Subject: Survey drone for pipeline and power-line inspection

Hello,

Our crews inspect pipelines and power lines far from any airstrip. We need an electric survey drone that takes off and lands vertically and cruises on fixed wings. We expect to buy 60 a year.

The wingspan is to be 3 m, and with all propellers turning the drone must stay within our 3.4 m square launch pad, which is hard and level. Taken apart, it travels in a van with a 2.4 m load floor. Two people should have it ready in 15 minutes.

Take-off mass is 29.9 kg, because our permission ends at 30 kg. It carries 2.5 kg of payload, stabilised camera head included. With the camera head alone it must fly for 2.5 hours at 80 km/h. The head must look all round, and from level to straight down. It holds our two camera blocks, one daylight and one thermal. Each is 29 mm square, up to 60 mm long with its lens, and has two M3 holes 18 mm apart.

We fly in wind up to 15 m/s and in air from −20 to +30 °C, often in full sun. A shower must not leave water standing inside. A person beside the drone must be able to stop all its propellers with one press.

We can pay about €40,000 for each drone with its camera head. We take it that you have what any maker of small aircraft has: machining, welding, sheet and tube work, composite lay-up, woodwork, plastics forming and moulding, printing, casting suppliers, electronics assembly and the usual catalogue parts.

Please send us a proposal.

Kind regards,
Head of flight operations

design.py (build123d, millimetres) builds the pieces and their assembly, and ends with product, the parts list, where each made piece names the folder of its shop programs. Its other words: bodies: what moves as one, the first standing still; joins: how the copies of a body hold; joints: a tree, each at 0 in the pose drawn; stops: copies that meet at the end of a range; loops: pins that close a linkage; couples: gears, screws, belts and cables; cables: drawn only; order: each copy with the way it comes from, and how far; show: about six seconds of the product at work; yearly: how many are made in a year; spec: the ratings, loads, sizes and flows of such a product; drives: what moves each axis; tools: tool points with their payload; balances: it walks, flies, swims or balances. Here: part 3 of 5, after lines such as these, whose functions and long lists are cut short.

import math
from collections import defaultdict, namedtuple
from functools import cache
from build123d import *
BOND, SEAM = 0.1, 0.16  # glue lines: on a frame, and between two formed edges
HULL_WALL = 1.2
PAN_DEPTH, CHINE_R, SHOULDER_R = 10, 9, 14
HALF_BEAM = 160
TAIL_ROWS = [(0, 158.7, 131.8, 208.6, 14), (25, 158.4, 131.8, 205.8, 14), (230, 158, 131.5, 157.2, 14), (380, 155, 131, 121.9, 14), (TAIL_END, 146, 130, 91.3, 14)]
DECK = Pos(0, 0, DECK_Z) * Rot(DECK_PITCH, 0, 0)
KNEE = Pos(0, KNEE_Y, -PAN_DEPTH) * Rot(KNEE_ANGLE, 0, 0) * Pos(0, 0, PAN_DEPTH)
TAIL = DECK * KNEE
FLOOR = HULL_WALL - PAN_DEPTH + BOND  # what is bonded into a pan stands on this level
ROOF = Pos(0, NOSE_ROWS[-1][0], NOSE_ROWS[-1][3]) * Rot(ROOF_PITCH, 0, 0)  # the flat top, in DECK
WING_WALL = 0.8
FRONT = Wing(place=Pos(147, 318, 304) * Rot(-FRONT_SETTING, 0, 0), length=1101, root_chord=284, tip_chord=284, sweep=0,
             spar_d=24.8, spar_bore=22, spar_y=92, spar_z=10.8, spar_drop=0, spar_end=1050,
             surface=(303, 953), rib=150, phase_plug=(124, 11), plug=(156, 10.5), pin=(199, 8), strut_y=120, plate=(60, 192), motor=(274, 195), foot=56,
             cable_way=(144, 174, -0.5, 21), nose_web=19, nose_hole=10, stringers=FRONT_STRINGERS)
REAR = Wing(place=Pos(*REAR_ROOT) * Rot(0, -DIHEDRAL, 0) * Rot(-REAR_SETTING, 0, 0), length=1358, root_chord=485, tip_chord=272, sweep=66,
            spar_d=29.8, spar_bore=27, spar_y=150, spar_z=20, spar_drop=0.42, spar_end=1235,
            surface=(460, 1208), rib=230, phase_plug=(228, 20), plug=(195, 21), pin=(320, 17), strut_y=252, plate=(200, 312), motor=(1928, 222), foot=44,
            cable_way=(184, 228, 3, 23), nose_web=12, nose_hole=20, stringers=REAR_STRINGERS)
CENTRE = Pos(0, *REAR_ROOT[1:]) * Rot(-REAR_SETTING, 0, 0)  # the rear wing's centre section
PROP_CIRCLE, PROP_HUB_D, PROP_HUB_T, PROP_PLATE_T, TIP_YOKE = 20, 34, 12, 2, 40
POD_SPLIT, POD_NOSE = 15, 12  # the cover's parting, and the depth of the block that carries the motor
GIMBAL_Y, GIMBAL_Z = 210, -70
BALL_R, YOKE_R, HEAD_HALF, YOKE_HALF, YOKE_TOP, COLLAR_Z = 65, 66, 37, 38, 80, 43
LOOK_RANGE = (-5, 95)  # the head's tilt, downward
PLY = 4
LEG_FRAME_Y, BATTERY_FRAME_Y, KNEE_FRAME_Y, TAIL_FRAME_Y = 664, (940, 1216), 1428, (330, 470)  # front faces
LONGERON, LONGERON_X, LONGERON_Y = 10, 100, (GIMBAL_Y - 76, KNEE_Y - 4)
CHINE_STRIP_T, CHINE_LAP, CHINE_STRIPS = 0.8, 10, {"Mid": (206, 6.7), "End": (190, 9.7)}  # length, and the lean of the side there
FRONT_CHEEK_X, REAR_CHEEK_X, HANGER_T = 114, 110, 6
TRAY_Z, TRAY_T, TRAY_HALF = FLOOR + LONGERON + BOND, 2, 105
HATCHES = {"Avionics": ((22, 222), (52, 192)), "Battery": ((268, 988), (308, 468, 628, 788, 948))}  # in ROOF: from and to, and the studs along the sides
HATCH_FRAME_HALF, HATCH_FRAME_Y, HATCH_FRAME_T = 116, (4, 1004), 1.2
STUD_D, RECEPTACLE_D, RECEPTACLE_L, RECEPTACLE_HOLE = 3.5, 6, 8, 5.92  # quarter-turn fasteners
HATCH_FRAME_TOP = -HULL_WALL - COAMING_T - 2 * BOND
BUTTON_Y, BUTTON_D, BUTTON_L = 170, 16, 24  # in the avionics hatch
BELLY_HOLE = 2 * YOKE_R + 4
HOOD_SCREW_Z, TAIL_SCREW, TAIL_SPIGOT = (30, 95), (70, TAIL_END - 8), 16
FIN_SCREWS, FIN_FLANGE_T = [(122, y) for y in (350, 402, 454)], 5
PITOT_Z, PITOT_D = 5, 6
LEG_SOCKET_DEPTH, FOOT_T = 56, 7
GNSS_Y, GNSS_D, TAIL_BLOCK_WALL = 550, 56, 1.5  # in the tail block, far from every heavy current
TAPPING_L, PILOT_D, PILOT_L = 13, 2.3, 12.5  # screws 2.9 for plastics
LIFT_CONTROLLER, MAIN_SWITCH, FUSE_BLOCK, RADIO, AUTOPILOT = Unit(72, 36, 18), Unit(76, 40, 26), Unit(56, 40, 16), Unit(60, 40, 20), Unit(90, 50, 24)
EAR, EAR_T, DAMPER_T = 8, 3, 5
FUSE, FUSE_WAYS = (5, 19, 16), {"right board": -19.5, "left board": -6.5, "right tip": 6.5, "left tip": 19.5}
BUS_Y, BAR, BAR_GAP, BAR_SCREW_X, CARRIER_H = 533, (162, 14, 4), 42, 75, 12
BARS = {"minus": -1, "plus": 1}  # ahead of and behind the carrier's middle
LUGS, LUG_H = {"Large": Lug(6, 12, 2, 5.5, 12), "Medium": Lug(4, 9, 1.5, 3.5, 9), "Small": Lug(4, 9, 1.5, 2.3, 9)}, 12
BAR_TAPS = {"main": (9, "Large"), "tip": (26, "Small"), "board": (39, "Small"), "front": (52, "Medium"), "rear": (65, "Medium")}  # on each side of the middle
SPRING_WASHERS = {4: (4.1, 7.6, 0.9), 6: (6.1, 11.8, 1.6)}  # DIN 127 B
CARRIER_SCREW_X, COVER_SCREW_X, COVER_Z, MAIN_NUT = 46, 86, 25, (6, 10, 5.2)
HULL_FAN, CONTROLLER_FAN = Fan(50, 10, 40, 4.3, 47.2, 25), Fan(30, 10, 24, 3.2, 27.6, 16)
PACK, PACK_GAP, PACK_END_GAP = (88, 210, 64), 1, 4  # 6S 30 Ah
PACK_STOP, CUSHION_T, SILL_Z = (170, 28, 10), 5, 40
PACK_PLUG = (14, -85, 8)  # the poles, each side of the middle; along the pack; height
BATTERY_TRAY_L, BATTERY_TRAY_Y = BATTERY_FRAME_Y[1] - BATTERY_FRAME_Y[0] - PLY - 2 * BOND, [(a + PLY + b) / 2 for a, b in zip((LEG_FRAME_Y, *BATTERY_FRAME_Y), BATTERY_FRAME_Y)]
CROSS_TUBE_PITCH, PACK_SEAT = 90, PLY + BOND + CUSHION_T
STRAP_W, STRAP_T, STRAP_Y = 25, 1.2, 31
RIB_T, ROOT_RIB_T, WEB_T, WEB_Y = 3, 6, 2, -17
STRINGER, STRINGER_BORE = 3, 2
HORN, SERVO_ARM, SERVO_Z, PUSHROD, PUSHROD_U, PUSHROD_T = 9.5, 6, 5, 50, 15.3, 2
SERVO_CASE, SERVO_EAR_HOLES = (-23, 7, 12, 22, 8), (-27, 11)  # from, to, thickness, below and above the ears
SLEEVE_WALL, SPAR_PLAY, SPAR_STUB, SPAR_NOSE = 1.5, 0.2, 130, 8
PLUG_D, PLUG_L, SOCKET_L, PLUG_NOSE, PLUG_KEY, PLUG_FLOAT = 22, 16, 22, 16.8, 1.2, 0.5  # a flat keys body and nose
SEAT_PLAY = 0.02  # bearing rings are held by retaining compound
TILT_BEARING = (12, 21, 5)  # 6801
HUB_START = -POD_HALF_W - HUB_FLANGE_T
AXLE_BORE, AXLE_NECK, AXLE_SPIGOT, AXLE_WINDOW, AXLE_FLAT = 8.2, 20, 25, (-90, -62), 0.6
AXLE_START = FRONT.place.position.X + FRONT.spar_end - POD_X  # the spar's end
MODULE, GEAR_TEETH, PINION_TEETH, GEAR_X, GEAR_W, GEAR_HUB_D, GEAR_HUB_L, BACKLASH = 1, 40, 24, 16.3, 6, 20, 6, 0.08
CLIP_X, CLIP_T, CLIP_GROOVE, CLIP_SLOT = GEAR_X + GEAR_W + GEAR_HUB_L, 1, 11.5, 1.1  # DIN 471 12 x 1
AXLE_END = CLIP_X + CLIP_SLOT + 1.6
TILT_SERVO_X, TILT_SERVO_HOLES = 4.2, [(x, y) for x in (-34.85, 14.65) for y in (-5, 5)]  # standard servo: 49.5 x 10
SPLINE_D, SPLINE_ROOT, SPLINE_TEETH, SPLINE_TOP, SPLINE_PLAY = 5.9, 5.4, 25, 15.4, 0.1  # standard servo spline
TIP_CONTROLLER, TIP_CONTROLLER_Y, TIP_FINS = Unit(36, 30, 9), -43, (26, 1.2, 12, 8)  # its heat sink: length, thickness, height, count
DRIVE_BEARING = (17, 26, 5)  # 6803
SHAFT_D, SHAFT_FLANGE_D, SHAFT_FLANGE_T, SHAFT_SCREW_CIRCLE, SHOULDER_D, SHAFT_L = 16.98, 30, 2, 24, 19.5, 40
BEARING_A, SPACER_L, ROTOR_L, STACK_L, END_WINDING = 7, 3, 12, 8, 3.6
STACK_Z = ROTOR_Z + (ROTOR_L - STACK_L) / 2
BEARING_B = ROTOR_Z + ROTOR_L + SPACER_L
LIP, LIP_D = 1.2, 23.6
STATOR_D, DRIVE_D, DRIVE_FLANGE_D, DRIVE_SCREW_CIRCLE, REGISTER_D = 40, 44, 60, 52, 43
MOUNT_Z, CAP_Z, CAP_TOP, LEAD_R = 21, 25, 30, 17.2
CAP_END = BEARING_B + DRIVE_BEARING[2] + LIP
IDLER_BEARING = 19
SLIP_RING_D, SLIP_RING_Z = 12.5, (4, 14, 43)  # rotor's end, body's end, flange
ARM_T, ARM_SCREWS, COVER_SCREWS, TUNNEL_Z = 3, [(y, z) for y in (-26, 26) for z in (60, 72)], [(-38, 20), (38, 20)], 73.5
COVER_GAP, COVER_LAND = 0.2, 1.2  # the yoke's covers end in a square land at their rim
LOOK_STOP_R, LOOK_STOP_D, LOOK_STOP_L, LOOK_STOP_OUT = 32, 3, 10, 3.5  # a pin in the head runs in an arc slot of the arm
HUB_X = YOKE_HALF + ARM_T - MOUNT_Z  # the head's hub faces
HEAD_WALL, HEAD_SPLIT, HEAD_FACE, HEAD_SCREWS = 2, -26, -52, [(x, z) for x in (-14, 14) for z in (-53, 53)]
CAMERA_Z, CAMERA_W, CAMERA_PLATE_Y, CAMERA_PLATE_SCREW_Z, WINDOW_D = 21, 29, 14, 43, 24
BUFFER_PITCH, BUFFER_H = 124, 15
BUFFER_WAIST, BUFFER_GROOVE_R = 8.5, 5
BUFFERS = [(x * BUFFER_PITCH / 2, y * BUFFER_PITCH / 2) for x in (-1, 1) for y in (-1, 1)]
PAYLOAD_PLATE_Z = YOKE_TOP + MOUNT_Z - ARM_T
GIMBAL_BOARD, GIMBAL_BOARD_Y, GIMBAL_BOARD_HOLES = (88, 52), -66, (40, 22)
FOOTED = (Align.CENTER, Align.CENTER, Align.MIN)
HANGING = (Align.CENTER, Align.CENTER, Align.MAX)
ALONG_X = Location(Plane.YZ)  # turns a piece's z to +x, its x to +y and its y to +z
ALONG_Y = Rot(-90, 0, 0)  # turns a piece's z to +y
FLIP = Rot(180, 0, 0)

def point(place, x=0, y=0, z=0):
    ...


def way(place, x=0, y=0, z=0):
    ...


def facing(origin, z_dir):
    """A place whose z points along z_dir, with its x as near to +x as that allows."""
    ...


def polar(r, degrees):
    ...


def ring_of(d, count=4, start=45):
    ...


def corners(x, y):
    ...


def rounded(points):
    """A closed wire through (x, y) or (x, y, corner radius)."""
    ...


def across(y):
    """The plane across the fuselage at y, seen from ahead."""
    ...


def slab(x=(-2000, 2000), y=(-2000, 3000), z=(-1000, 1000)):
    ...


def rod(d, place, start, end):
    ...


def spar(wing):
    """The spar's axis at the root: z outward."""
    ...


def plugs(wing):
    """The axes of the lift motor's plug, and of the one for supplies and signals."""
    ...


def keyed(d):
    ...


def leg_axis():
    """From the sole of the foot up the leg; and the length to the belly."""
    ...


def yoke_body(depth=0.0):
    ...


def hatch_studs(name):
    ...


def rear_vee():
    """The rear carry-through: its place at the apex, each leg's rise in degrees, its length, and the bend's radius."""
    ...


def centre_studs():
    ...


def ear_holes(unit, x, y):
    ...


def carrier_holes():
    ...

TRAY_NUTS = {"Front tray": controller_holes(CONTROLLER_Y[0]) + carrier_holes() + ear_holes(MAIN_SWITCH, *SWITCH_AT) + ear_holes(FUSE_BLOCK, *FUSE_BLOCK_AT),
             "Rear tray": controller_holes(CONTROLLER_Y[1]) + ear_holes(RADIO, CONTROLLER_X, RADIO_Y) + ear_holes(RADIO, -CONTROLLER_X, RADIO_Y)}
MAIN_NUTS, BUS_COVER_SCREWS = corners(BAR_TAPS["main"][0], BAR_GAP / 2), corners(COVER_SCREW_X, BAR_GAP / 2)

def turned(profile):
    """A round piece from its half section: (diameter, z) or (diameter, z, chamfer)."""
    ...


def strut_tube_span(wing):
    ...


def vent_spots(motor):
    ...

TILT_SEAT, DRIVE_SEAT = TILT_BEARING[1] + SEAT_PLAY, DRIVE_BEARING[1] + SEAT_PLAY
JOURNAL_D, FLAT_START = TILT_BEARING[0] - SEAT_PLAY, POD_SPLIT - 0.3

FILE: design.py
TILT_AXLE = [(AXLE_BORE, AXLE_START - AXLE_SPIGOT), (FRONT.spar_bore - BOND, AXLE_START - AXLE_SPIGOT, 0.8), (FRONT.spar_bore - BOND, AXLE_START), (24, AXLE_START), (24, AXLE_START + 3), (AXLE_NECK, AXLE_START + 3),
             (AXLE_NECK, HUB_START - 1, 0.5), (14.5, HUB_START - 1), (14.5, HUB_START), (JOURNAL_D, HUB_START), (JOURNAL_D, CLIP_X), (CLIP_GROOVE, CLIP_X), (CLIP_GROOVE, CLIP_X + CLIP_SLOT),
             (JOURNAL_D, CLIP_X + CLIP_SLOT), (JOURNAL_D, AXLE_END, 0.5), (AXLE_BORE, AXLE_END)]


def make_tilt_axle():
    with BuildPart() as axle:
        add(turned(TILT_AXLE))
        with BuildSketch(Plane.YZ):  # the cables come in here
            with Locations((0, sum(AXLE_WINDOW) / 2)):
                SlotOverall(AXLE_WINDOW[1] - AXLE_WINDOW[0], AXLE_BORE - 0.2, rotation=90)
        extrude(amount=AXLE_NECK, mode=Mode.SUBTRACT)
        add(slab((JOURNAL_D / 2 - AXLE_FLAT, 10), (-10, 10), (FLAT_START, AXLE_END + 1)), mode=Mode.SUBTRACT)  # keys the gear
    return axle.part


def gear_outline(teeth):
    """Involute teeth at 20 degrees; a tooth points along +x."""
    pitch_r = MODULE * teeth / 2
    base, tip, root = pitch_r * math.cos(math.radians(20)), pitch_r + MODULE, pitch_r - 1.25 * MODULE
    involute = lambda r: math.tan(a := math.acos(base / max(r, base))) - a
    half = lambda r: math.degrees((math.pi * MODULE / 2 - BACKLASH) / (2 * pitch_r) + involute(pitch_r) - involute(r))
    radii, edges = [root + (tip - root) * k / 4 for k in range(5)], []
    for k in range(teeth):
        at = 360 * k / teeth
        up, down = ([Vector(polar(r, at + s * half(r))) for r in radii] for s in (-1, 1))
        edges += [Edge.make_spline(up), Edge.make_three_point_arc(up[-1], polar(tip, at), down[-1]), Edge.make_spline(down[::-1]), Edge.make_line(down[0], polar(root, at + 360 / teeth - half(root)))]
    return Face(Wire(edges))


GEAR_FLAT, GEAR_PILOT = TILT_BEARING[0] / 2 - AXLE_FLAT + SEAT_PLAY, 10.5
GEAR_BLANK = [(GEAR_PILOT, POD_SPLIT - GEAR_X), (14.5, POD_SPLIT - GEAR_X), (14.5, 0), (MODULE * (GEAR_TEETH + 2), 0), (MODULE * (GEAR_TEETH + 2), GEAR_W), (GEAR_HUB_D, GEAR_W),
              (GEAR_HUB_D, GEAR_W + GEAR_HUB_L, 0.4), (GEAR_PILOT, GEAR_W + GEAR_HUB_L)]
SPLINE_DEPTH = TILT_SERVO_X + SPLINE_TOP - GEAR_X
PINION_BLANK = [(SPLINE_ROOT + SPLINE_PLAY, 0), (MODULE * (PINION_TEETH + 2), 0), (MODULE * (PINION_TEETH + 2), GEAR_W), (3.2, GEAR_W), (3.2, SPLINE_DEPTH), (SPLINE_ROOT + SPLINE_PLAY, SPLINE_DEPTH)]
SET_SCREW_AT = Pos(0, 0, GEAR_W + GEAR_HUB_L / 2) * Rot(0, 90, 0)


def toothed(blank, teeth):
    with BuildPart() as gear:
        add(turned(blank))
        with BuildSketch():
            Circle(MODULE * teeth)
            add(gear_outline(teeth), mode=Mode.SUBTRACT)
        extrude(amount=GEAR_W, mode=Mode.SUBTRACT)
    return gear.part


def make_tilt_gear():
    with BuildPart() as gear:
        add(toothed(GEAR_BLANK, GEAR_TEETH))
        with BuildSketch():
            Circle(TILT_BEARING[0] / 2)
            with Locations((GEAR_FLAT, 0)):
                Rectangle(5, 10, align=(Align.MIN, Align.CENTER), mode=Mode.SUBTRACT)
        extrude(amount=20, both=True, mode=Mode.SUBTRACT)
        add(rod(3, SET_SCREW_AT, 0, GEAR_HUB_D), mode=Mode.SUBTRACT)
    return gear.part


def spline_outline(play=0.0):
    return [polar(((SPLINE_D, SPLINE_ROOT)[k % 2] + play) / 2, 180 * k / SPLINE_TEETH) for k in range(2 * SPLINE_TEETH)]


def make_tilt_pinion():
    with BuildPart() as pinion:
        add(toothed(PINION_BLANK, PINION_TEETH))
        with BuildSketch():
            Polygon(*spline_outline(SPLINE_PLAY), align=None)
        extrude(amount=SPLINE_DEPTH, mode=Mode.SUBTRACT)
    return pinion.part


# ================================================================ Camera gimbal
DRIVE_SCREWS, SHAFT_SCREWS = ring_of(DRIVE_SCREW_CIRCLE), ring_of(SHAFT_SCREW_CIRCLE)
DRIVE_SHAFT = [(7, 0), (SHAFT_FLANGE_D, 0, 0.3), (SHAFT_FLANGE_D, SHAFT_FLANGE_T), (SHOULDER_D, SHAFT_FLANGE_T), (SHOULDER_D, BEARING_A), (SHAFT_D, BEARING_A), (SHAFT_D, SHAFT_L, 0.5),
               (SLIP_RING_D + 1, SHAFT_L), (SLIP_RING_D + 1, 10), (7, 10)]
IDLER_SHAFT = [(12, 0), (SHAFT_FLANGE_D, 0, 0.3), (SHAFT_FLANGE_D, SHAFT_FLANGE_T), (SHOULDER_D, SHAFT_FLANGE_T), (SHOULDER_D, IDLER_BEARING), (SHAFT_D, IDLER_BEARING), (SHAFT_D, CAP_Z, 0.5), (12, CAP_Z)]
DRIVE_HOUSING = [(LIP_D, BEARING_A - LIP), (DRIVE_D, BEARING_A - LIP, 1), (DRIVE_D, MOUNT_Z), (DRIVE_FLANGE_D, MOUNT_Z), (DRIVE_FLANGE_D, CAP_Z), (REGISTER_D - 0.03, CAP_Z), (REGISTER_D - 0.03, CAP_Z + 1.5, 0.3),
                 (STATOR_D + 0.05, CAP_Z + 1.5, 0.3), (STATOR_D + 0.05, STACK_Z), (STATOR_D - 1.6, STACK_Z), (STATOR_D - 1.6, BEARING_A + DRIVE_BEARING[2]), (DRIVE_SEAT, BEARING_A + DRIVE_BEARING[2], 0.3),
                 (DRIVE_SEAT, BEARING_A), (LIP_D, BEARING_A)]
DRIVE_CAP = [(REGISTER_D, CAP_Z, 0.3), (DRIVE_FLANGE_D, CAP_Z), (DRIVE_FLANGE_D, CAP_TOP, 0.4), (DRIVE_D, CAP_TOP), (DRIVE_D, CAP_TOP + 1.5), (29, CAP_TOP + 1.5), (29, CAP_END), (LIP_D, CAP_END), (LIP_D, CAP_END - LIP),
             (DRIVE_SEAT, CAP_END - LIP), (DRIVE_SEAT, BEARING_B - 0.4, 0.3), (STATOR_D - 1, BEARING_B - 0.4), (STATOR_D - 1, CAP_Z + 1.8), (REGISTER_D, CAP_Z + 1.8)]
IDLER_HOUSING = [(LIP_D, IDLER_BEARING - LIP), (DRIVE_D, IDLER_BEARING - LIP, 0.5), (DRIVE_D, MOUNT_Z), (DRIVE_FLANGE_D, MOUNT_Z), (DRIVE_FLANGE_D, CAP_Z + 1, 0.4), (DRIVE_SEAT, CAP_Z + 1, 0.3),
                 (DRIVE_SEAT, IDLER_BEARING), (LIP_D, IDLER_BEARING)]
ROTOR_SPACER = [(SHAFT_D + 0.12, 0), (SHOULDER_D, 0), (SHOULDER_D, SPACER_L), (SHAFT_D + 0.12, SPACER_L)]
LEAD_HOLE = ((LEAD_R, 0), 3.5)


def flanged(profile, holes):
    with BuildPart() as piece:
        add(turned(profile))
        for spot, d in holes:
            with Locations(spot):
                Hole(d / 2, 50)
    return piece.part


SHAFT_HOLES, DRIVE_HOLES = [(p, 2.4) for p in SHAFT_SCREWS], [(p, 3.4) for p in DRIVE_SCREWS]


def make_drive_shaft():
    return flanged(DRIVE_SHAFT, SHAFT_HOLES)


def make_idler_shaft():
    return flanged(IDLER_SHAFT, SHAFT_HOLES)


def make_drive_housing():
    return flanged(DRIVE_HOUSING, DRIVE_HOLES)


def make_drive_cap():
    return flanged(DRIVE_CAP, DRIVE_HOLES + [LEAD_HOLE])


def make_idler_housing():
    return flanged(IDLER_HOUSING, DRIVE_HOLES)


def make_rotor_spacer():
    return turned(ROTOR_SPACER)


def make_slip_ring_bracket():
    top = SLIP_RING_Z[2]
    with BuildPart() as bracket:
        with BuildSketch(Plane.XZ):
            r = DRIVE_D / 2 + 0.3
            Polygon((r, CAP_TOP), (r + 8, CAP_TOP), (r + 8, CAP_TOP + 2), (r + 0.5, CAP_TOP + 2), (r + 0.5, top), (0, top), (0, top - 2), (r - 1.5, top - 2), (r - 1.5, CAP_TOP + 1.8), (r, CAP_TOP + 1.8), align=None)
        revolve(axis=Axis.Z)
        Box(100, 17, 200, rotation=(0, 0, 45), mode=Mode.INTERSECT)
        Hole(SLIP_RING_D / 2 + BOND, 100)
        with Locations(*DRIVE_SCREWS[::2]):
            Hole(1.7, 100)
    return bracket.part

def make_yoke_bridge():
    with BuildPart() as bridge:
        add(yoke_body() & slab((-YOKE_HALF, YOKE_HALF), z=(COLLAR_Z, YOKE_TOP)))
        with BuildPart(mode=Mode.SUBTRACT):  # pockets, open to the top
            with Locations((0, 0, COLLAR_Z + 3)):
                Cylinder(YOKE_R - 2.5, YOKE_TOP, align=FOOTED)
            Box(2 * YOKE_HALF - 5, 200, 300, mode=Mode.INTERSECT)
            Box(200, 63, 300, mode=Mode.SUBTRACT)
            Sphere(BALL_R + 4, rotation=(0, 90, 0), mode=Mode.SUBTRACT)
        Sphere(BALL_R + 1.5, rotation=(0, 90, 0), mode=Mode.SUBTRACT)
        add([rod(7, Pos(0, 0, TUNNEL_Z) * ALONG_X, -50, 50), slab((-13, 13), (-3.4, 3.4), (TUNNEL_Z, YOKE_TOP + 1))], mode=Mode.SUBTRACT)  # cable way
        add([rod(1.75, Pos(*p), YOKE_TOP - 9, YOKE_TOP + 1) for p in SHAFT_SCREWS], mode=Mode.SUBTRACT)
        add([rod(PILOT_D, ALONG_X * Pos(*p), *span) for p in ARM_SCREWS for span in ((YOKE_HALF - PILOT_L, 50), (-50, PILOT_L - YOKE_HALF))], mode=Mode.SUBTRACT)
    return bridge.part


def make_yoke_arm():
    half, top = 47, YOKE_TOP - 2.5
    with BuildPart() as arm:
        with BuildSketch():
            Circle(half)
            add(Face(rounded([(-half, 0), (half, 0), (half, top, 6), (-half, top, 6)])))
            Circle(DRIVE_D / 2 + 0.15, mode=Mode.SUBTRACT)
            with Locations(*DRIVE_SCREWS, *COVER_SCREWS):
                Circle(1.5, mode=Mode.SUBTRACT)
            with Locations(*ARM_SCREWS):
                Circle(1.6, mode=Mode.SUBTRACT)
            with Locations((0, top)):
                SlotOverall(18, 9, rotation=90, mode=Mode.SUBTRACT)  # cable way
            with Locations((0, 43)):
                SlotOverall(66, 18, mode=Mode.SUBTRACT)
            half = (LOOK_RANGE[1] - LOOK_RANGE[0]) / 2 - math.degrees(0.2 / LOOK_STOP_R)  # its ends are the head's hard stops
            SlotArc(Edge.make_circle(LOOK_STOP_R, start_angle=270 - half, end_angle=270 + half), LOOK_STOP_D + 0.4, mode=Mode.SUBTRACT)
        extrude(amount=ARM_T / 2, both=True)
    return arm.part


def make_yoke_cover():
    seat = YOKE_HALF + ARM_T
    with BuildPart() as cover:
        add(yoke_body() & slab((YOKE_HALF + COVER_GAP + COVER_LAND, 100)))
        extrude(cover.faces().sort_by(Axis.X)[0], amount=COVER_LAND)
        add(yoke_body(1.8), mode=Mode.SUBTRACT)
        add(Pos(0, 0, COLLAR_Z - 0.4) * ring(2 * YOKE_R - 1, 3 * YOKE_R, 0.8), mode=Mode.SUBTRACT)  # the collar's seam
        add([rod(9.4, ALONG_X * Pos(*p), seat, 70) & yoke_body(0.9) for p in COVER_SCREWS])
        add([rod(d, ALONG_X * Pos(*p), start, 70) for p in COVER_SCREWS for d, start in ((3.4, seat - 1), (6.2, seat + 5))], mode=Mode.SUBTRACT)
    return cover.part


def head_body(depth=0.0):
    with BuildPart() as head:
        Sphere(BALL_R - depth, rotation=(0, 90, 0))
        Box(2 * (HEAD_HALF - depth), 200, 200, mode=Mode.INTERSECT)
    return head.part


LOOK_STOP = Rot(-sum(LOOK_RANGE) / 2, 0, 0) * facing((-HEAD_HALF, 0, -LOOK_STOP_R), (-1, 0, 0))


def make_head_shell():
    with BuildPart() as shell:
        add(head_body() & slab(y=(HEAD_SPLIT, 100)))
        add(head_body(HEAD_WALL), mode=Mode.SUBTRACT)
        for place in (ALONG_X, Rot(0, 0, 180) * ALONG_X):  # a cup each side takes the drive or the idler
            add(rod(DRIVE_D + 6, place, HUB_X - 5, HEAD_HALF - 1))
            add([rod(DRIVE_D + 2.4, place, HUB_X, 50), rod(12, place, 0, 50)] + [rod(1.75, place * Pos(*p), HUB_X - 6, HUB_X + 1) for p in SHAFT_SCREWS], mode=Mode.SUBTRACT)
        bosses = [(Pos(0, CAMERA_PLATE_Y + 2, z) * ALONG_Y, 9, 50) for z in (-CAMERA_PLATE_SCREW_Z, CAMERA_PLATE_SCREW_Z)] + [(Pos(x, HEAD_SPLIT, z) * ALONG_Y, 9, 60) for x, z in HEAD_SCREWS]
        add([rod(d, place, 0, length) & head_body(1) for place, d, length in bosses])
        add([rod(PILOT_D, place, -1, PILOT_L) for place, _, _ in bosses], mode=Mode.SUBTRACT)
        add(rod(LOOK_STOP_D + 3.6, LOOK_STOP, LOOK_STOP_OUT - LOOK_STOP_L - 2, -1))
        add(rod(LOOK_STOP_D + BOND / 2, LOOK_STOP, LOOK_STOP_OUT - LOOK_STOP_L, 1), mode=Mode.SUBTRACT)
    return shell.part


def make_head_front():
    with BuildPart() as front:
        add(head_body() & slab(y=(HEAD_FACE, HEAD_SPLIT)))
        add(head_body(HEAD_WALL) & slab(y=(HEAD_FACE + 5.5, 0)), mode=Mode.SUBTRACT)
        add([rod(9.4, Pos(x, HEAD_SPLIT, z) * ALONG_Y, -20, 0) & head_body(1) for x, z in HEAD_SCREWS])
        with BuildSketch(across(HEAD_FACE)):
            SlotOverall(2 * CAMERA_Z + 32, 32, rotation=90)
        extrude(amount=-2, mode=Mode.SUBTRACT)
        with Locations(across(HEAD_FACE + 2)):
            with Locations((0, -CAMERA_Z), (0, CAMERA_Z)):
                CounterBoreHole(WINDOW_D / 2 - 1.5, WINDOW_D / 2 + BOND, 2, 10)
        with Locations(across(HEAD_FACE)):
            with Locations(*HEAD_SCREWS):
                CounterBoreHole(1.6, 3.1, HEAD_SPLIT - HEAD_FACE - 3, 30)
    return front.part


CAMERA_SCREWS = [(x, z) for z in (-CAMERA_Z, CAMERA_Z) for x in (-9, 9)]


def make_camera_plate():
    with BuildPart() as plate:
        with BuildSketch():
            SlotOverall(2 * CAMERA_PLATE_SCREW_Z + 11, 28, rotation=90)
            with Locations(*CAMERA_SCREWS, (0, -CAMERA_PLATE_SCREW_Z), (0, CAMERA_PLATE_SCREW_Z)):
                Circle(1.6, mode=Mode.SUBTRACT)
        extrude(amount=2)
    return plate.part


def gimbal_board_holes():
    return [(x, GIMBAL_BOARD_Y + y) for x, y in corners(*GIMBAL_BOARD_HOLES)]


def make_payload_plate():
    edge, front = BUFFER_PITCH / 2 + 9, GIMBAL_BOARD_Y - GIMBAL_BOARD[1] / 2 - 4
    with BuildPart() as plate:
        with BuildSketch():
            add(Face(rounded([(-edge, edge, 9), (-edge, -edge, 9), (-46, front, 6), (46, front, 6), (edge, -edge, 9), (edge, edge, 9)])))
            Circle(DRIVE_D / 2 + 0.15, mode=Mode.SUBTRACT)
            for spots, d in ((DRIVE_SCREWS, 3), (BUFFERS, 4.5), (gimbal_board_holes(), 4.2)):
                with Locations(*spots):
                    Circle(d / 2, mode=Mode.SUBTRACT)
            for spot, w, h in (((0, 50), 90, 26), ((-50, 0), 26, 58), ((50, 0), 26, 58), ((0, GIMBAL_BOARD_Y), 62, 44)):
                with Locations(spot):
                    RectangleRounded(w, h, 8, mode=Mode.SUBTRACT)
        extrude(amount=ARM_T)
    return plate.part


SEAT_H = GIMBAL_Z + PAYLOAD_PLATE_Z - BUFFER_H - FLOOR


def make_gimbal_seat():
    """Two beams hand the buffers' load to the longerons."""
    beam_y, over = BELLY_HOLE / 2 + 2.5, LONGERON + BOND
    with BuildPart() as seat:
        with BuildSketch():
            Circle(BELLY_HOLE / 2 + 5)
            for angle in (45, 135):
                SlotOverall(2 * math.hypot(*BUFFERS[0]) + 24, 24, rotation=angle)
            Circle(BELLY_HOLE / 2, mode=Mode.SUBTRACT)
        extrude(amount=2)
        with Locations((0, -beam_y), (0, beam_y)):
            Box(2 * LONGERON_X + LONGERON + 6, 3, SEAT_H, align=FOOTED)
        with Locations(*corners(LONGERON_X, beam_y - 4.5)):
            Box(LONGERON + 6, 12, over + 3, align=FOOTED)
        with Locations((-LONGERON_X, 0), (LONGERON_X, 0)):
            Box(LONGERON + 2 * BOND, 4 * beam_y, over, align=FOOTED, mode=Mode.SUBTRACT)
        with Locations(*corners(BUFFER_PITCH / 2, beam_y - 3)):
            Box(10, 6, SEAT_H - 1, align=FOOTED)
        with Locations(*BUFFERS):
            Cylinder(7.5, SEAT_H, align=FOOTED)
            with Locations((0, 0, SEAT_H)):
                Hole(2.5, 13)
    return seat.part


# ================================================================ Bought: drives
MOTOR_BASE_T, PROP_SEAT_D = 7, 30


def motor_base(motor):
    seat, top = motor.bearing[1], motor.height - 7
    with BuildPart() as base:
        Cylinder(motor.d / 2, MOTOR_BASE_T - 3, align=FOOTED)
        Cylinder(motor.bolt_circle / 2 + 4, MOTOR_BASE_T, align=FOOTED)
        Cylinder(seat / 2 + 2, top, align=FOOTED)
        Hole(seat / 2, top + 1)
        with Locations(*ring_of(motor.bolt_circle)):
            Hole(motor.bolt / 2, MOTOR_BASE_T)
        with Locations(*vent_spots(motor)):
            Hole(motor.vents[3] / 2, MOTOR_BASE_T + 1)  # air and drain holes
    return base.part


def motor_windings(motor):
    low, high = MOTOR_BASE_T + 1.5, motor.height - 7
    with BuildPart() as stator:
        with Locations((0, 0, (low + high) / 2)):
            Cylinder(motor.stator / 2, high - low - 6)
            Cylinder(motor.stator / 2 - 2, high - low)
            Cylinder(motor.bearing[1] / 2 + 2, high, mode=Mode.SUBTRACT)
            with PolarLocations(motor.stator * 0.42, motor.slots):
                Box(motor.stator * 0.24, 1.6, high, mode=Mode.SUBTRACT)
    return stator.part


def motor_bell(motor):
    seat = motor.height + motor.neck
    with BuildPart() as bell:
        with Locations((0, 0, MOTOR_BASE_T - 2.4)):
            Cylinder(motor.d / 2, motor.height - MOTOR_BASE_T + 2.4, align=FOOTED)
        chamfer(bell.edges().group_by(Axis.Z)[-1], 2)
        Cylinder(motor.stator / 2 + 0.5, motor.height - 3, align=FOOTED, mode=Mode.SUBTRACT)
        with Locations((0, 0, motor.height)):
            with PolarLocations((motor.stator + PROP_SEAT_D) / 4, 8):
                Cylinder((motor.stator - PROP_SEAT_D) / 5, 8, mode=Mode.SUBTRACT)
            Cylinder(8, motor.neck, align=FOOTED)
        with Locations((0, 0, seat)):
            Cylinder(PROP_SEAT_D / 2, 8.5, align=HANGING)
            Cylinder(4, 6, align=FOOTED)
            with Locations(*ring_of(PROP_CIRCLE)):
                Hole(1.5, 7.5)
        with Locations((0, 0, 1)):
            Cylinder(motor.bearing[0] / 2 - 0.02, motor.height - 2, align=FOOTED)
    return bell.part


def ring(bore, outside, width):
    with BuildPart() as piece:
        Cylinder(outside / 2, width, align=FOOTED)
        Hole(bore / 2, width + 1)
    return piece.part


def inner_ring(bearing):
    return ring(bearing[0], bearing[0] + 2.9, bearing[2])


def outer_ring(bearing):
    return ring(bearing[0] + 3, *bearing[1:])


def make_wing_servo_case():
    start, end, thick, below, above = SERVO_CASE
    with BuildPart() as case:
        with Locations(((start + end) / 2, 0, -below)):
            Box(end - start, thick, below + above, align=FOOTED)
        fillet(case.edges().filter_by(Axis.Z), 1)
        with BuildSketch():
            with Locations(((start + end) / 2, 0)):
                RectangleRounded(end - start + 14, thick - 3, 1.5)
            with Locations(*[(x, 0) for x in SERVO_EAR_HOLES]):
                Circle(1.1, mode=Mode.SUBTRACT)
        extrude(amount=2)
        with Locations((0, 0, above)):
            Hole(2.55, 4)
    return case.part


def make_wing_servo_output():
    middle = PUSHROD_U - RIB_T / 2
    with BuildPart() as output:
        for z in (middle - 3.2, middle + 1.2):  # the forked arm
            with BuildSketch(Plane.XY.offset(z)):
                with Locations((0, SERVO_ARM / 2)):
                    SlotCenterToCenter(SERVO_ARM, 6, rotation=90)
                with Locations((0, SERVO_ARM)):
                    Circle(1 + SEAT_PLAY / 2, mode=Mode.SUBTRACT)
            extrude(amount=2)
        add(rod(5, Location(), SERVO_CASE[4] - 4, middle + 3))
    return output.part


def make_tilt_servo_case():
    with BuildPart() as case:
        with Locations((-10.1, 0, -26.7)):
            Box(40.4, 20, 36.7, align=FOOTED)
        fillet(case.edges().filter_by(Axis.Z), 1)
        with BuildSketch():
            with Locations((-10.1, 0)):
                RectangleRounded(54.5, 20, 1.6)
            with Locations(*TILT_SERVO_HOLES):
                Circle(2.2, mode=Mode.SUBTRACT)
        extrude(amount=2.5)
        with Locations((0, 0, 11.6)):
            Cylinder(6.5, 1.6, align=HANGING)
            with Locations((-8, 0)):
                Cylinder(5, 1.6, align=HANGING)
            Hole(SPLINE_D / 2 + 0.05, 2)
    return case.part


def make_tilt_servo_output():
    with BuildPart() as output:
        with BuildSketch(Plane.XY.offset(SPLINE_TOP)):
            Polygon(*spline_outline(), align=None)
        extrude(amount=-3.8)
        with Locations((0, 0, SPLINE_TOP - 3.8)):
            Cylinder(SPLINE_D / 2, 2, align=HANGING)
        with Locations((0, 0, SPLINE_TOP)):
            Hole(1.5, 4.8)
    return output.part


def make_gimbal_stator():
    with BuildPart() as stator:
        add(ring(25.5, STATOR_D, STACK_L))
        with Locations(*ring_of(32.6, 12, 0)):
            Hole(2, STACK_L)
    return stator.part


def make_gimbal_windings():
    with BuildPart() as windings:
        with Locations((0, 0, -END_WINDING / 2), (0, 0, STACK_L + END_WINDING / 2)):
            Cylinder(STATOR_D / 2 - 1.5, END_WINDING)
        with Locations(*ring_of(32.6, 12, 0)):
            Cylinder(2, STACK_L, align=FOOTED)
        Hole(14, 20)
    return windings.part


def make_gimbal_rotor():
    with BuildPart() as rotor:
        add(ring(DRIVE_BEARING[0], 24.7, ROTOR_L))
        with PolarLocations(12.35, 14):
            Box(4, 0.5, 3 * ROTOR_L, mode=Mode.SUBTRACT)
    return rotor.part


def make_encoder_ring():
    return turned([(17.05, 0), (SHOULDER_D, 0), (SHOULDER_D, 1.5), (22, 1.5), (22, 4.5), (17.05, 4.5)])


def make_slip_ring_body():
    _, low, top = SLIP_RING_Z
    return turned([(0, low + 3), (7, low + 3), (7, low), (SLIP_RING_D, low), (SLIP_RING_D, top), (17, top), (17, top + 1.5), (8, top + 1.5), (8, top + 5), (0, top + 5)])


def make_slip_ring_rotor():
    return turned([(0, SLIP_RING_Z[0]), (6.9, SLIP_RING_Z[0], 0.4), (6.9, SLIP_RING_Z[1] + 3), (0, SLIP_RING_Z[1] + 3)])


# ================================================================ Bought: equipment
def boxed(unit, ears=True, fins=0, posts=()):
    """A cased unit on its ears; fins cool it, posts are its plugs and terminals: (x, y, diameter)."""
    with BuildPart() as case:
        with BuildSketch():
            RectangleRounded(unit.length, unit.width, 3)
        extrude(amount=unit.height)
        if fins:
            with Locations((0, 0, unit.height)):
                with GridLocations(4, 1, fins, 1):
                    Box(2.6, unit.width + 1, 16, mode=Mode.SUBTRACT)
        if ears:
            with BuildSketch():
                RectangleRounded(unit.length + 2 * EAR, 14, 3)
                with Locations(*ear_holes(unit, 0, 0)):
                    Circle(1.7, mode=Mode.SUBTRACT)
            extrude(amount=EAR_T)
        for x, y, d in posts:
            with Locations((x, y, unit.height)):
                Cylinder(d / 2, POST_H, align=FOOTED)
    return case.part


POST_H = 4
CONTROLLER_POSTS = {"plus": (-27, -11, 7), "minus": (-27, 11, 7), "signal": (-27, 0, 6), "phases": (26, 0, 13), "sensor": (26, -15, 5)}
SWITCH_POSTS = {"front string": (28, 9, 12), "rear string": (28, -9, 12), "left tap": (12, 9, 6), "right tap": (12, -9, 6), "signal": (-2, 9, 6), "stop button": (-2, -9, 6),
                "left out": (-24, 9, 12), "right out": (-24, -9, 12), "left stop": (-11, 9, 6), "right stop": (-11, -9, 6)}
FUSE_POSTS = {(name, end): (x, y, 7) for name, x in FUSE_WAYS.items() for end, y in (("in", 15), ("out", -15))}
TIP_POSTS = {"plus": (13, 8, 6), "minus": (13, -8, 6), "signal": (13, 0, 5)}
RADIO_POSTS = {"data": (-18, 0, 7), "supply": (0, 0, 7), "aerial": (20, 11, 8)}
AUTOPILOT_POSTS = {(k, row): (-37.5 + 10.7 * k, 15 * row, 7) for k in range(8) for row in (-1, 1)}


def radio(fins):
    with BuildPart() as case:
        add(boxed(RADIO, fins=fins, posts=RADIO_POSTS.values()))
        with Locations((*RADIO_POSTS["aerial"][:2], RADIO.height)):
            Cylinder(3, 110, align=FOOTED)
    return case.part


def fan_frame(fan):
    """It blows toward -z."""
    with BuildPart() as frame:
        with BuildSketch():
            RectangleRounded(fan.size, fan.size, (fan.size - fan.pitch) / 2)
            Circle(fan.bore / 2, mode=Mode.SUBTRACT)
            with Locations(*corners(fan.pitch / 2, fan.pitch / 2)):
                Circle(fan.hole / 2, mode=Mode.SUBTRACT)
        extrude(amount=fan.depth)
        Cylinder(fan.hub / 2, 2, align=FOOTED)
        with PolarLocations((fan.hub + fan.bore) / 4, 3):
            Box((fan.bore - fan.hub) / 2 + 1, 2, 2, align=FOOTED)
        Cylinder(2, fan.depth - 2, align=FOOTED)
    return frame.part


def fan_rotor(fan):
    span = (fan.bore - fan.hub) / 2 + 0.8
    with BuildPart() as rotor:
        with Locations((0, 0, fan.depth / 2 + 1)):
            Cylinder(fan.hub / 2, fan.depth - 3)
            with PolarLocations(fan.bore / 2 - span / 2 - 0.9, 7):
                Box(span, 0.3 * fan.hub, 0.8, rotation=(40, 0, 0))
        Cylinder(2.05, fan.depth - 1.9, align=FOOTED, mode=Mode.SUBTRACT)
    return rotor.part


def make_lift_controller():
    with BuildPart() as case:
        add(boxed(LIFT_CONTROLLER, fins=7, posts=CONTROLLER_POSTS.values()))
        add(Pos(0, 0, LIFT_CONTROLLER.height) * fan_frame(CONTROLLER_FAN))
    return case.part


def make_tip_controller():
    length, thickness, height, count = TIP_FINS
    with BuildPart() as case:
        add(boxed(TIP_CONTROLLER, ears=False, posts=TIP_POSTS.values()))
        with Locations(((length - TIP_CONTROLLER.length) / 2 + 1, 0, TIP_CONTROLLER.height)):
            with GridLocations(1, (TIP_CONTROLLER.width - 4) / (count - 1), 1, count):
                Box(length, thickness, height, align=FOOTED)
    return case.part


def make_fuse_block():
    with BuildPart() as block:
        add(boxed(FUSE_BLOCK, posts=FUSE_POSTS.values()))
        with Locations(*[(x, 0, FUSE_BLOCK.height) for x in FUSE_WAYS.values()]):
            Box(*FUSE[:2], FUSE[2] / 2, align=HANGING, mode=Mode.SUBTRACT)
    return block.part


def cuboid(size):
    with BuildPart() as piece:
        Box(*size, align=FOOTED)
    return piece.part


def make_battery_pack():
    with BuildPart() as pack:
        Box(*PACK, align=FOOTED)
        fillet(pack.edges().filter_by(Axis.Y), 4)
        with Locations((0, PACK_PLUG[1], PACK[2])):
            Box(2 * PACK_PLUG[0] + 14, 14, PACK_PLUG[2], align=FOOTED)
        with Locations((0, -PACK_PLUG[1], PACK[2])):  # the lifting loop
            Box(50, 16, 16, align=FOOTED)
            Box(47, 16, 14.5, align=FOOTED, mode=Mode.SUBTRACT)
    return pack.part


def make_battery_strap():
    with BuildPart() as strap:
        with BuildSketch(Plane.XZ):
            with Locations((0, (PACK[2] - PACK_SEAT) / 2)):
                RectangleRounded(2 * PACK[0] + PACK_GAP + 2 * STRAP_T, PACK[2] + PACK_SEAT + 2 * STRAP_T, 1 + STRAP_T)
                RectangleRounded(2 * PACK[0] + PACK_GAP, PACK[2] + PACK_SEAT, 1, mode=Mode.SUBTRACT)
        extrude(amount=STRAP_W / 2, both=True)
    return strap.part


def cable_lug(kind):
    """A flag lug: its barrel stands upright beside the screw."""
    size = LUGS[kind]
    with BuildPart() as lug:
        with BuildSketch():
            with Locations((0, size.reach / 2)):
                SlotCenterToCenter(size.reach, size.width, rotation=90)
            Circle(size.screw / 2 + 0.2, mode=Mode.SUBTRACT)
        extrude(amount=size.thick)
        with Locations((0, size.reach, size.thick)):
            add(ring(size.bore, size.bore + 2, LUG_H - size.thick))
    return lug.part


def make_stop_button():
    return turned([(0, -BUTTON_L), (12, -BUTTON_L), (12, -16), (BUTTON_D, -16), (BUTTON_D, 0), (18, 0), (18, 1.5, 1), (12.4, 1.5), (12.4, 1), (12, 1), (12, 1.5), (0, 1.5)])


def make_satellite_antenna():
    with BuildPart() as puck:
        Cylinder(GNSS_D / 2, 16, align=FOOTED)
        fillet(puck.edges().group_by(Axis.Z)[-1], 6)
    return puck.part


def make_pitot():
    with BuildPart() as pitot:
        with Locations((0, 58, FLOOR)):
            Box(24, 24, 20, align=FOOTED)
        add(rod(PITOT_D, Pos(0, 0, PITOT_Z) * ALONG_Y, -4, 48))
        add(rod(2, Pos(0, 0, PITOT_Z) * ALONG_Y, -5, 40), mode=Mode.SUBTRACT)
    return pitot.part


def camera(length):
    with BuildPart() as block:
        Box(CAMERA_W, CAMERA_W, length, align=FOOTED)
        chamfer(block.edges().filter_by(Axis.Z), 2)
        Cylinder(11.5, CAMERA_PLATE_Y - HEAD_FACE - 6.5, align=FOOTED)
        with Locations(*[(x, 0) for x, _ in CAMERA_SCREWS[:2]]):
            Cylinder(1.5, 5.5, align=FOOTED, mode=Mode.SUBTRACT)
    return block.part


def disc(d, height):
    with BuildPart() as piece:
        Cylinder(d / 2, height, align=FOOTED)
    return piece.part


def make_wing_plug():
    with BuildPart() as plug:
        extrude(keyed(PLUG_D), amount=PLUG_L)
        extrude(keyed(PLUG_NOSE), amount=-8)
        chamfer(plug.edges().group_by(Axis.Z)[0], 0.8)
    return plug.part


def make_wing_socket():
    """Its insert floats, and leaves the panel's loads to spar and pin."""
    with BuildPart() as socket:
        extrude(keyed(PLUG_D), amount=-SOCKET_L)
        extrude(keyed(PLUG_NOSE + 2 * PLUG_FLOAT), amount=-8.5, mode=Mode.SUBTRACT)
    return socket.part


def square_tube(outside, bore, length):
    with BuildPart() as tube:
        with BuildSketch():
            Rectangle(outside, outside)
            Rectangle(bore, bore, mode=Mode.SUBTRACT)
        extrude(amount=length)
    return tube.part


def make_longeron():
    return square_tube(LONGERON, LONGERON - 2, LONGERON_Y[1] - LONGERON_Y[0])


def make_cross_tube():
    return square_tube(LONGERON, LONGERON - 2, 2 * (LONGERON_X - BOND) - LONGERON)


def stringer(length):
    return square_tube(STRINGER, STRINGER_BORE, length)


def spar_tube(wing):
    return ring(wing.spar_bore, wing.spar_d, SPAR_STUB + wing.spar_end)


def leg_length():
    return math.floor(leg_axis()[1] + LEG_SOCKET_DEPTH - FOOT_T)


def strut_tube_length(wing):
    return round(strut_tube_span(wing)[1] - strut_tube_span(wing)[0])


# ================================================================ Bought: standard parts
def screw(d, length, head, height, domed=False):
    with BuildPart() as piece:
        add(turned([(0, -length), (d, -length, 0.12 * d), (d, 0), (head, 0), *([(head, 0.25 * height), (head * 0.8, 0.7 * height), (head * 0.5, height)] if domed else [(head, height, 0.1 * d)]), (0, height)]))
        with BuildSketch(Plane.XY.offset(height)):
            RegularPolygon(d * (0.3 if domed else 0.4), 6, major_radius=False)
        extrude(amount=-0.55 * height, mode=Mode.SUBTRACT)
    return piece.part


def cap_screw(d, length):
    return screw(d, length, {2: 3.8, 3: 5.5, 4: 7}[d], d)


def button_screw(d, length):
    return screw(d, length, 1.9 * d, 0.55 * d, domed=True)


def tapping_screw(d, length):
    head, height = 1.9 * d, 0.83 * d
    with BuildPart() as piece:
        add(turned([(0, -length), (0.2 * d, -length), (d, 0.8 * d - length), (d, 0), (head, 0), (head, height, 0.35 * d), (0, height)]))
        with Locations((0, 0, height)):
            for angle in (0, 90):
                Box(d, 0.2 * d, height, rotation=(0, 0, angle), mode=Mode.SUBTRACT)
    return piece.part


def nut(d, flats, height):
    with BuildPart() as piece:
        with BuildSketch():
            RegularPolygon(flats / 2, 6, major_radius=False)
            Circle(d / 2, mode=Mode.SUBTRACT)
        extrude(amount=height)
    return piece.part


def insert(d, length):
    return turned([(d, -length), (d + 1, -length), (d + 1, 0), (d, 0)])


def dowel(d, length):
    return turned([(0, 0), (d, 0, 0.1 * d), (d, length, 0.1 * d), (0, length)])


def make_set_screw():
    return turned([(0, -4), (3, -4, 0.35), (3, 0), (1.6, 0), (1.6, -1.5), (0, -1.5)])


def make_clinch_nut():
    return turned([(3, -0.9), (4.2, -0.9), (4.2, 0), (6.3, 0), (6.3, 1.5), (3, 1.5)])


def make_wing_nut():
    with BuildPart() as piece:
        add(turned([(6.4, 0), (16, 0), (16, 1.6), (11, 1.6), (10, 10), (6, 10), (6, 1.6), (6.4, 1.6)]))
        with BuildSketch(Plane.XZ):
            add(Face(rounded([(4.5, 3), (15, 8, 3), (15, 16, 3), (8, 16, 2), (4.5, 10)])))
            mirror(about=Plane.YZ)
        extrude(amount=1.2, both=True)
    return piece.part


def spring_washer(d):
    with BuildPart() as washer:
        add(ring(*SPRING_WASHERS[d]))
        Box(0.1 * d, 2 * d, 2 * d, align=(Align.CENTER, Align.MIN, Align.CENTER), mode=Mode.SUBTRACT)
    return washer.part


def make_circlip():
    r, lug, gap, wide = CLIP_GROOVE / 2, 3.3, 3.3, 3.4
    with BuildPart() as clip:
        with BuildSketch():
            with Locations((0, 0.36)):
                Circle(r + 1.44)
            with Locations((0, -0.6 * r)):
                Rectangle(gap + 2 * wide, r + lug, align=(Align.CENTER, Align.MAX))
            Circle(r + lug, mode=Mode.INTERSECT)
            Circle(r, mode=Mode.SUBTRACT)
            Rectangle(gap, r + 2 * lug, align=(Align.CENTER, Align.MAX), mode=Mode.SUBTRACT)
            with Locations(*[polar(r + lug / 2, 270 + angle) for angle in (-27, 27)]):
                Circle(0.85, mode=Mode.SUBTRACT)  # for the pliers
        extrude(amount=CLIP_T)
    return clip.part


def make_hatch_stud():
    with BuildPart() as stud:
        add(turned([(0, -RECEPTACLE_L - 1), (STUD_D, -RECEPTACLE_L - 1, 0.6), (STUD_D, 0), (2 * STUD_D + 1, 0), (2 * STUD_D + 1, 1.4, 0.8), (0, 1.4)]))
        with Locations((0, 0, 1.4)):
            Box(3 * STUD_D, 1, 1.6, mode=Mode.SUBTRACT)
    return stud.part


def make_hatch_receptacle():
    return turned([(STUD_D + 0.1, -1), (RECEPTACLE_D + 2, -1), (RECEPTACLE_D + 2, 0), (RECEPTACLE_D, 0), (RECEPTACLE_D, RECEPTACLE_L), (STUD_D + 0.1, RECEPTACLE_L, 0.5)])


def make_buffer():
    """Waisted and soft, so that the rotors' shake stays out of the gimbal."""
    with BuildPart() as buffer:
        add(turned([(0, -10), (4, -10, 0.5), (4, 0), (15, 0), (15, BUFFER_H), (4, BUFFER_H), (4, BUFFER_H - 4), (0, BUFFER_H - 4)]))
        with Locations((0, 0, BUFFER_H / 2)):
            Torus(BUFFER_WAIST / 2 + BUFFER_GROOVE_R, BUFFER_GROOVE_R, mode=Mode.SUBTRACT)
    return buffer.part


# ================================================================ Putting it together
LEFT, RIGHT = 1, -1
PLACES, BODIES, JOINS = defaultdict(list), defaultdict(list, airframe=[]), []
JOINTS, DRIVES, LOOPS, COUPLES, STOPS = [], [], [], [], []
HERE = Location()


def listed(vector):
    return [round(v, 5) for v in vector]


class Bench:
    """Records the steps of a sub-assembly. Places are given as on the left side; on the right they are mirrored."""

    def __init__(self, frame=HERE, side=LEFT, body="airframe", steps=None):
        self.frame, self.side, self.body, self.steps = frame, side, body, [] if steps is None else steps
        self.hand = "left" if side == LEFT else "right"

    def at(self, place=HERE, body=None):
        """The same bench, working in another frame or on another body."""
        return Bench(self.frame * place, self.side, body or self.body, self.steps)

    def aside(self, place=HERE, body=None):
        """A new bench for a group."""
        return Bench(self.frame * place, self.side, body or self.body)

    def both_sides(self):
        return [Bench(self.frame, side, self.body, self.steps) for side in (LEFT, RIGHT)]

    def spot(self, place=HERE, *at):
        p = point(self.frame * place, *at)
        return Vector(self.side * p.X, p.Y, p.Z)

    def heading(self, place, *along):
        return (self.spot(place, *along) - self.spot(place)).normalized()

    def lay(self, name, place=HERE, flip="x", **joins):
        """Places a copy. On the right it stands for its own mirror image, which reverses the piece's axis flip."""
        name = name.format(self.hand)
        name = name[0].upper() + name[1:]
        x, z = (self.heading(place, *axis) * (self.side if flip == letter else 1) for letter, axis in (("x", (1, 0, 0)), ("z", (0, 0, 1))))
        PLACES[name].append(Location(Plane(self.spot(place), x_dir=x, z_dir=z)))
        copy = f"{name}-{len(PLACES[name])}"
        BODIES[self.body].append(copy)
        JOINS.extend([copy, other, kind] for kind, others in joins.items() for other in others)
        return copy

    def step(self, copies, place, way_in):
        self.steps.append({"put": copies, "from": listed(self.heading(place, *way_in)), "travel": round(Vector(way_in).length)} if self.steps else {"put": copies})

    def put(self, name, place=HERE, way_in=(0, 0, 40), flip="x", **joins):
        """One piece, which comes from way_in in its own frame."""
        copy = self.lay(name, place, flip, **joins)
        self.step([copy], place, way_in)
        return copy

    def put_all(self, name, places, travel=25, **joins):
        """Like pieces that come along their own z."""
        copies = [self.lay(name, place, **joins) for place in places]
        self.step(copies, places[0], (0, 0, travel))
        return copies

    def by_way_of(self, place, *moves):
        """The last step goes by several moves, given from its place outward."""
        self.steps[-1] = {"put": self.steps[-1]["put"], "path": [listed(self.spot(place, *move) - self.spot(place)) for move in moves]}

    def take(self, group, name, way_in, place=HERE):
        name = name.format(self.hand)
        self.steps.append({"group": name, "steps": group.steps})
        self.step([f"@{name}"], place, way_in)

    def hinge(self, name, place, **more):
        """A body that turns on this bench's body about the place's z; gives the bench on that body."""
        name = name.format(self.hand)
        JOINTS.append({"name": name, "type": "hinge", "on": self.body, "moves": name, "at": listed(self.spot(place)), "axis": listed(self.heading(place, 0, 0, 1) * self.side), **more})
        return self.at(body=name)

    def driven(self, fixed, moving, rated, peak, speed):
        DRIVES.append({"joint": self.body, "by": [fixed, moving], "rated": rated, "peak": peak, "speed": speed})


def spots(points, z=0, frame=HERE):
    return [frame * Pos(*p, z) for p in points]


def fit_frames(bench):
    """The skeleton in the belly pan. Gives the copies that the shells are bonded to."""
    pan = bench.put("Belly pan")
    longerons = [side.put("Longeron", Pos(LONGERON_X, LONGERON_Y[0], FLOOR + LONGERON / 2) * ALONG_Y, (0, -40, 0), glue=[pan]) for side in bench.both_sides()]
    stations = {"Leg frame": LEG_FRAME_Y, "Front battery frame": BATTERY_FRAME_Y[0], "Rear battery frame": BATTERY_FRAME_Y[1], "Knee frame": KNEE_FRAME_Y}
    frames = [bench.put(name, across(y + PLY / 2).location, (0, 40, 0), glue=[pan, *longerons]) for name, y in stations.items()]
    bays = [("End", LEG_FRAME_Y - 48 - CHINE_STRIPS["End"][0] / 2), *(("Mid", y) for y in BATTERY_TRAY_Y), ("Mid", (BATTERY_FRAME_Y[1] + PLY + KNEE_FRAME_Y) / 2)]
    front_cheeks, rear_cheeks, strips = [], [], []
    for side in bench.both_sides():
        front_cheeks.append(side.put("Front cheek", Pos(FRONT_CHEEK_X, 0, 0) * ALONG_X, flip="z", glue=[pan, frames[0]]))
        side.by_way_of(HERE, (0, -PLY - 2, 0), (0, 0, 220))
        rear_cheeks.append(side.put("Rear cheek", Pos(REAR_CHEEK_X, 0, 0) * ALONG_X, flip="z", glue=[pan, frames[-1]]))
        side.by_way_of(HERE, (0, PLY + 2, 0), (0, 0, 230))
        strips += [side.put(f"{kind} chine strip", Pos(HALF_BEAM, y), (-20, 0, 20), "y", glue=[pan]) for kind, y in bays]
        socket = side.put("{} leg socket", way_in=(0, 0, 220), glue=[pan, frames[0]])
        leg = side.aside(DECK.inverse() * leg_axis()[0])
        leg.put("Foot", way_in=(0, 0, -30), glue=[leg.put("Leg", Pos(0, 0, FOOT_T), glue=[socket])])
        side.take(leg, "{} leg", (0, 0, -80), DECK.inverse() * leg_axis()[0])
    nose = bench.put("Nose frame", way_in=(0, 0, 220), glue=[pan, *longerons, *front_cheeks])
    deck = bench.at(Pos(0, 0, TRAY_Z))
    trays = {}
    for name, nuts in TRAY_NUTS.items():
        group = deck.aside()
        trays[name] = group.put(name, glue=longerons)
        group.put_all("Clinch nut", [place * FLIP for place in spots(nuts)], press=[trays[name]])
        deck.take(group, name.lower(), (0, 0, 220))
    for y in BATTERY_TRAY_Y:
        ends = [Pos(LONGERON / 2 + BOND - LONGERON_X, y + k * CROSS_TUBE_PITCH, FLOOR + LONGERON / 2) * ALONG_X for k in (-1, 0, 1)]
        tubes = [bench.put("Cross tube", place, (0, 220, 0), glue=[pan, *longerons]) for place in ends]
        floor = deck.put("Battery tray", Pos(0, y), (0, 0, 220), glue=[*longerons, *tubes])
        deck.put("Battery cushion", Pos(0, y, PLY + BOND), (0, 0, 220), glue=[floor])
    for frame, y, sense in ((frames[0], LEG_FRAME_Y + PLY, 1), (frames[2], BATTERY_FRAME_Y[1], -1)):
        bench.put("Battery stop", facing((0, y + sense * BOND, SILL_Z - PACK_STOP[1] / 2 - 1), (0, sense, 0)), glue=[frame])
    return pan, longerons, [nose, *frames, *strips], front_cheeks, rear_cheeks, trays


def fit_unit(bench, name, unit, place):
    bench.put(name, place, (0, 0, 240), "y")
    bench.put_all("Button screw M3x8", spots(ear_holes(unit, 0, 0), EAR_T, place))


def fit_fan(bench, case, place, fan_name, joint, fan_place, rated, rpm, way_in):
    """A unit and the rotor of its fan."""
    rotor = bench.hinge(joint, fan_place)
    parts = [bench.lay(case, place, "y"), rotor.lay(fan_name, fan_place, "y")]
    bench.step(parts, place, way_in)
    rotor.driven(*parts, rated, 2 * rated, rpm * 6)


GNSS_AT = Pos(0, GNSS_Y, TAIL_BLOCK_WALL - PAN_DEPTH + BOND)


def fit_tail(bench, belly, cheeks):
    pan = bench.put("Tail pan", way_in=(0, 0, -40), glue=[belly, *cheeks])
    blocks = [side.put("{} knee block", KNEE.inverse(), (0, 0, 220), glue=[belly, pan]) for side in bench.both_sides()]
    frames = [bench.put(name, across(y + PLY / 2).location, (0, 200, 0), glue=[pan, *joined]) for name, y, joined in zip(("Front fin frame", "Rear fin frame"), TAIL_FRAME_Y, (cheeks, []))]
    for side in bench.both_sides():
        rail = side.aside()
        rail.put_all("Insert M4x8", [Pos(*p, FLOOR) * FLIP for p in FIN_SCREWS], press=[rail.put("Fin rail", Pos(FIN_SCREWS[0][0], 0, FLOOR), glue=[pan, *frames])])
        side.take(rail, "{} fin rail", (0, 0, 170))
        side.put("{} fin", way_in=(0, 0, -40))
        side.put_all("Button screw M4x14", [Pos(*p, -PAN_DEPTH - FIN_FLANGE_T) * FLIP for p in FIN_SCREWS], 16)
    a, b = (Vector(row[1], row[0]) for row in TAIL_ROWS[1:3])
    seam = Location(Plane((a + b) / 2 - (b - a).normalized() * 3, x_dir=(b - a).cross(Vector(0, 0, 1))))
    strips = [side.put("End chine strip", seam, (-20, 0, 20), "y", glue=[pan]) for side in bench.both_sides()]
    shell = bench.put("Tail shell", way_in=(0, 0, 220), glue=[pan, *frames, *blocks, *strips])
    end = bench.aside()
    end.put("Satellite antenna", GNSS_AT, glue=[end.put("Tail block")])
    end.by_way_of(HERE, (0, 0, 8), (0, -100, 0))
    bench.take(end, "tail block", (0, 40, 0))
    bench.put_all("Tapping screw", [Pos(s * TAIL_SCREW[0], TAIL_SCREW[1], -PAN_DEPTH) * FLIP for s in (1, -1)])
    return shell, blocks


def fit_mid_shell(bench, joined):
    group = bench.aside()
    shell = group.put("Mid shell", glue=joined)
    coaming = group.put("Hatch coaming", ROOF * Pos(0, 0, HATCH_FRAME_TOP + BOND), (0, 0, -230), glue=[shell])
    under = ROOF * Pos(0, 0, HATCH_FRAME_TOP - HATCH_FRAME_T)
    rim = group.aside(under)
    rim.put_all("Hatch receptacle", [Pos(*p) for name in HATCHES for p in hatch_studs(name)], -12, press=[rim.put("Hatch frame", glue=[coaming])])
    group.take(rim, "hatch frame", (0, 0, -230), under)
    bench.take(group, "mid shell", (0, 0, 230))
    return shell


def fit_receptacle(bench, stud, saddle):
    """Into the saddle's open side, and up into its boss."""
    bench.put("Hatch receptacle", CENTRE * stud * Pos(0, 0, -WING_WALL - BOND - RECEPTACLE_L), glue=[saddle])
    bench.by_way_of(CENTRE * stud, (0, 0, -RECEPTACLE_L - 1), (-30, 0, 0))

def fit_wing_roots(bench, mid_shell, tail_shell, front_cheeks, rear_cheeks):
    """Carry-through tubes, saddles and sockets."""
    front = bench.put("Front carry-through", FRONT.place * spar(FRONT) * Pos(0, 0, -FRONT.place.position.X), (0, 0, 330), glue=front_cheeks)
    vee = bench.aside()
    rear = vee.put("Rear carry-through", rear_vee()[0])
    axis, x = REAR.place * spar(REAR), REAR_CHEEK_X - (PLY + HANGER_T) / 2 - BOND
    hanger = TAIL * Pos(point(TAIL.inverse() * axis, z=(x - axis.position.X) / way(axis, z=1).X)) * ALONG_X
    for side, cheek in zip(vee.both_sides(), rear_cheeks):
        side.put("Spar hanger", hanger, 60 * way(hanger.inverse() * axis, z=1), "z", glue=[rear, cheek])
    bench.take(vee, "rear carry-through", (0, 0, 160), TAIL)
    *saddle_studs, tail_stud = (place for place in centre_studs() if place.position.X > 0)
    for side in bench.both_sides():
        for wing, name, place, joined in ((FRONT, "{} front saddle", FRONT.place, [front, mid_shell]), (REAR, "{} rear saddle", CENTRE, [rear, tail_shell])):
            group = side.aside()
            saddle = group.put(name, place, glue=joined)
            if wing is REAR:
                for stud in saddle_studs:
                    fit_receptacle(group, stud, saddle)
            side.take(group, name, (0, 0, 60), wing.place * spar(wing))
            for kind, axis in plugs(wing).items():
                side.put(f"{kind} socket", wing.place * axis, glue=[saddle])
        group = side.aside()
        fit_receptacle(group, tail_stud, group.put("{} saddle tail", CENTRE, glue=[saddle, tail_shell]))
        side.take(group, "{} saddle tail", (60, 0, 0), CENTRE)


def fit_bus(deck):
    bus = deck.aside(Pos(0, BUS_Y))
    bus.put("Bus carrier")
    bus.put_all("Nut M6", spots(MAIN_NUTS, CARRIER_H - MAIN_NUT[2]))
    bus.put_all("Bus bar", [Pos(0, sense * BAR_GAP / 2, CARRIER_H) for sense in BARS.values()])
    bus.put_all("Tapping screw", spots(corners(BAR_SCREW_X, BAR_GAP / 2), CARRIER_H + BAR[2]))
    deck.take(bus, "bus bars", (0, 0, 240))
    deck.put_all("Button screw M3x8", spots(carrier_holes(), EAR_T))
    for pole, sense in BARS.items():
        for tap, (x, kind) in BAR_TAPS.items():
            if (pole, tap) == ("plus", "board"):  # the boards take their plus ahead of the switch
                continue
            size = LUGS[kind]
            seats = [Pos(s * x, BUS_Y + sense * BAR_GAP / 2, CARRIER_H + BAR[2]) * Rot(0, 0, 90 + 90 * sense) for s in (1, -1)]
            deck.put_all(f"{kind} cable lug", seats)
            deck.put_all(f"Spring washer M{size.screw}", [seat * Pos(0, 0, size.thick) for seat in seats])
            deck.put_all("Button screw M6x16" if kind == "Large" else "Button screw M4x8", [seat * Pos(0, 0, size.thick + SPRING_WASHERS[size.screw][2]) for seat in seats])
    covered = deck.at(Pos(0, BUS_Y, COVER_Z))
    covered.put_all("Bus cover", [Pos(0, sense * BAR_GAP / 2) for sense in BARS.values()])
    covered.put_all("Tapping screw", spots(BUS_COVER_SCREWS, HULL_WALL))
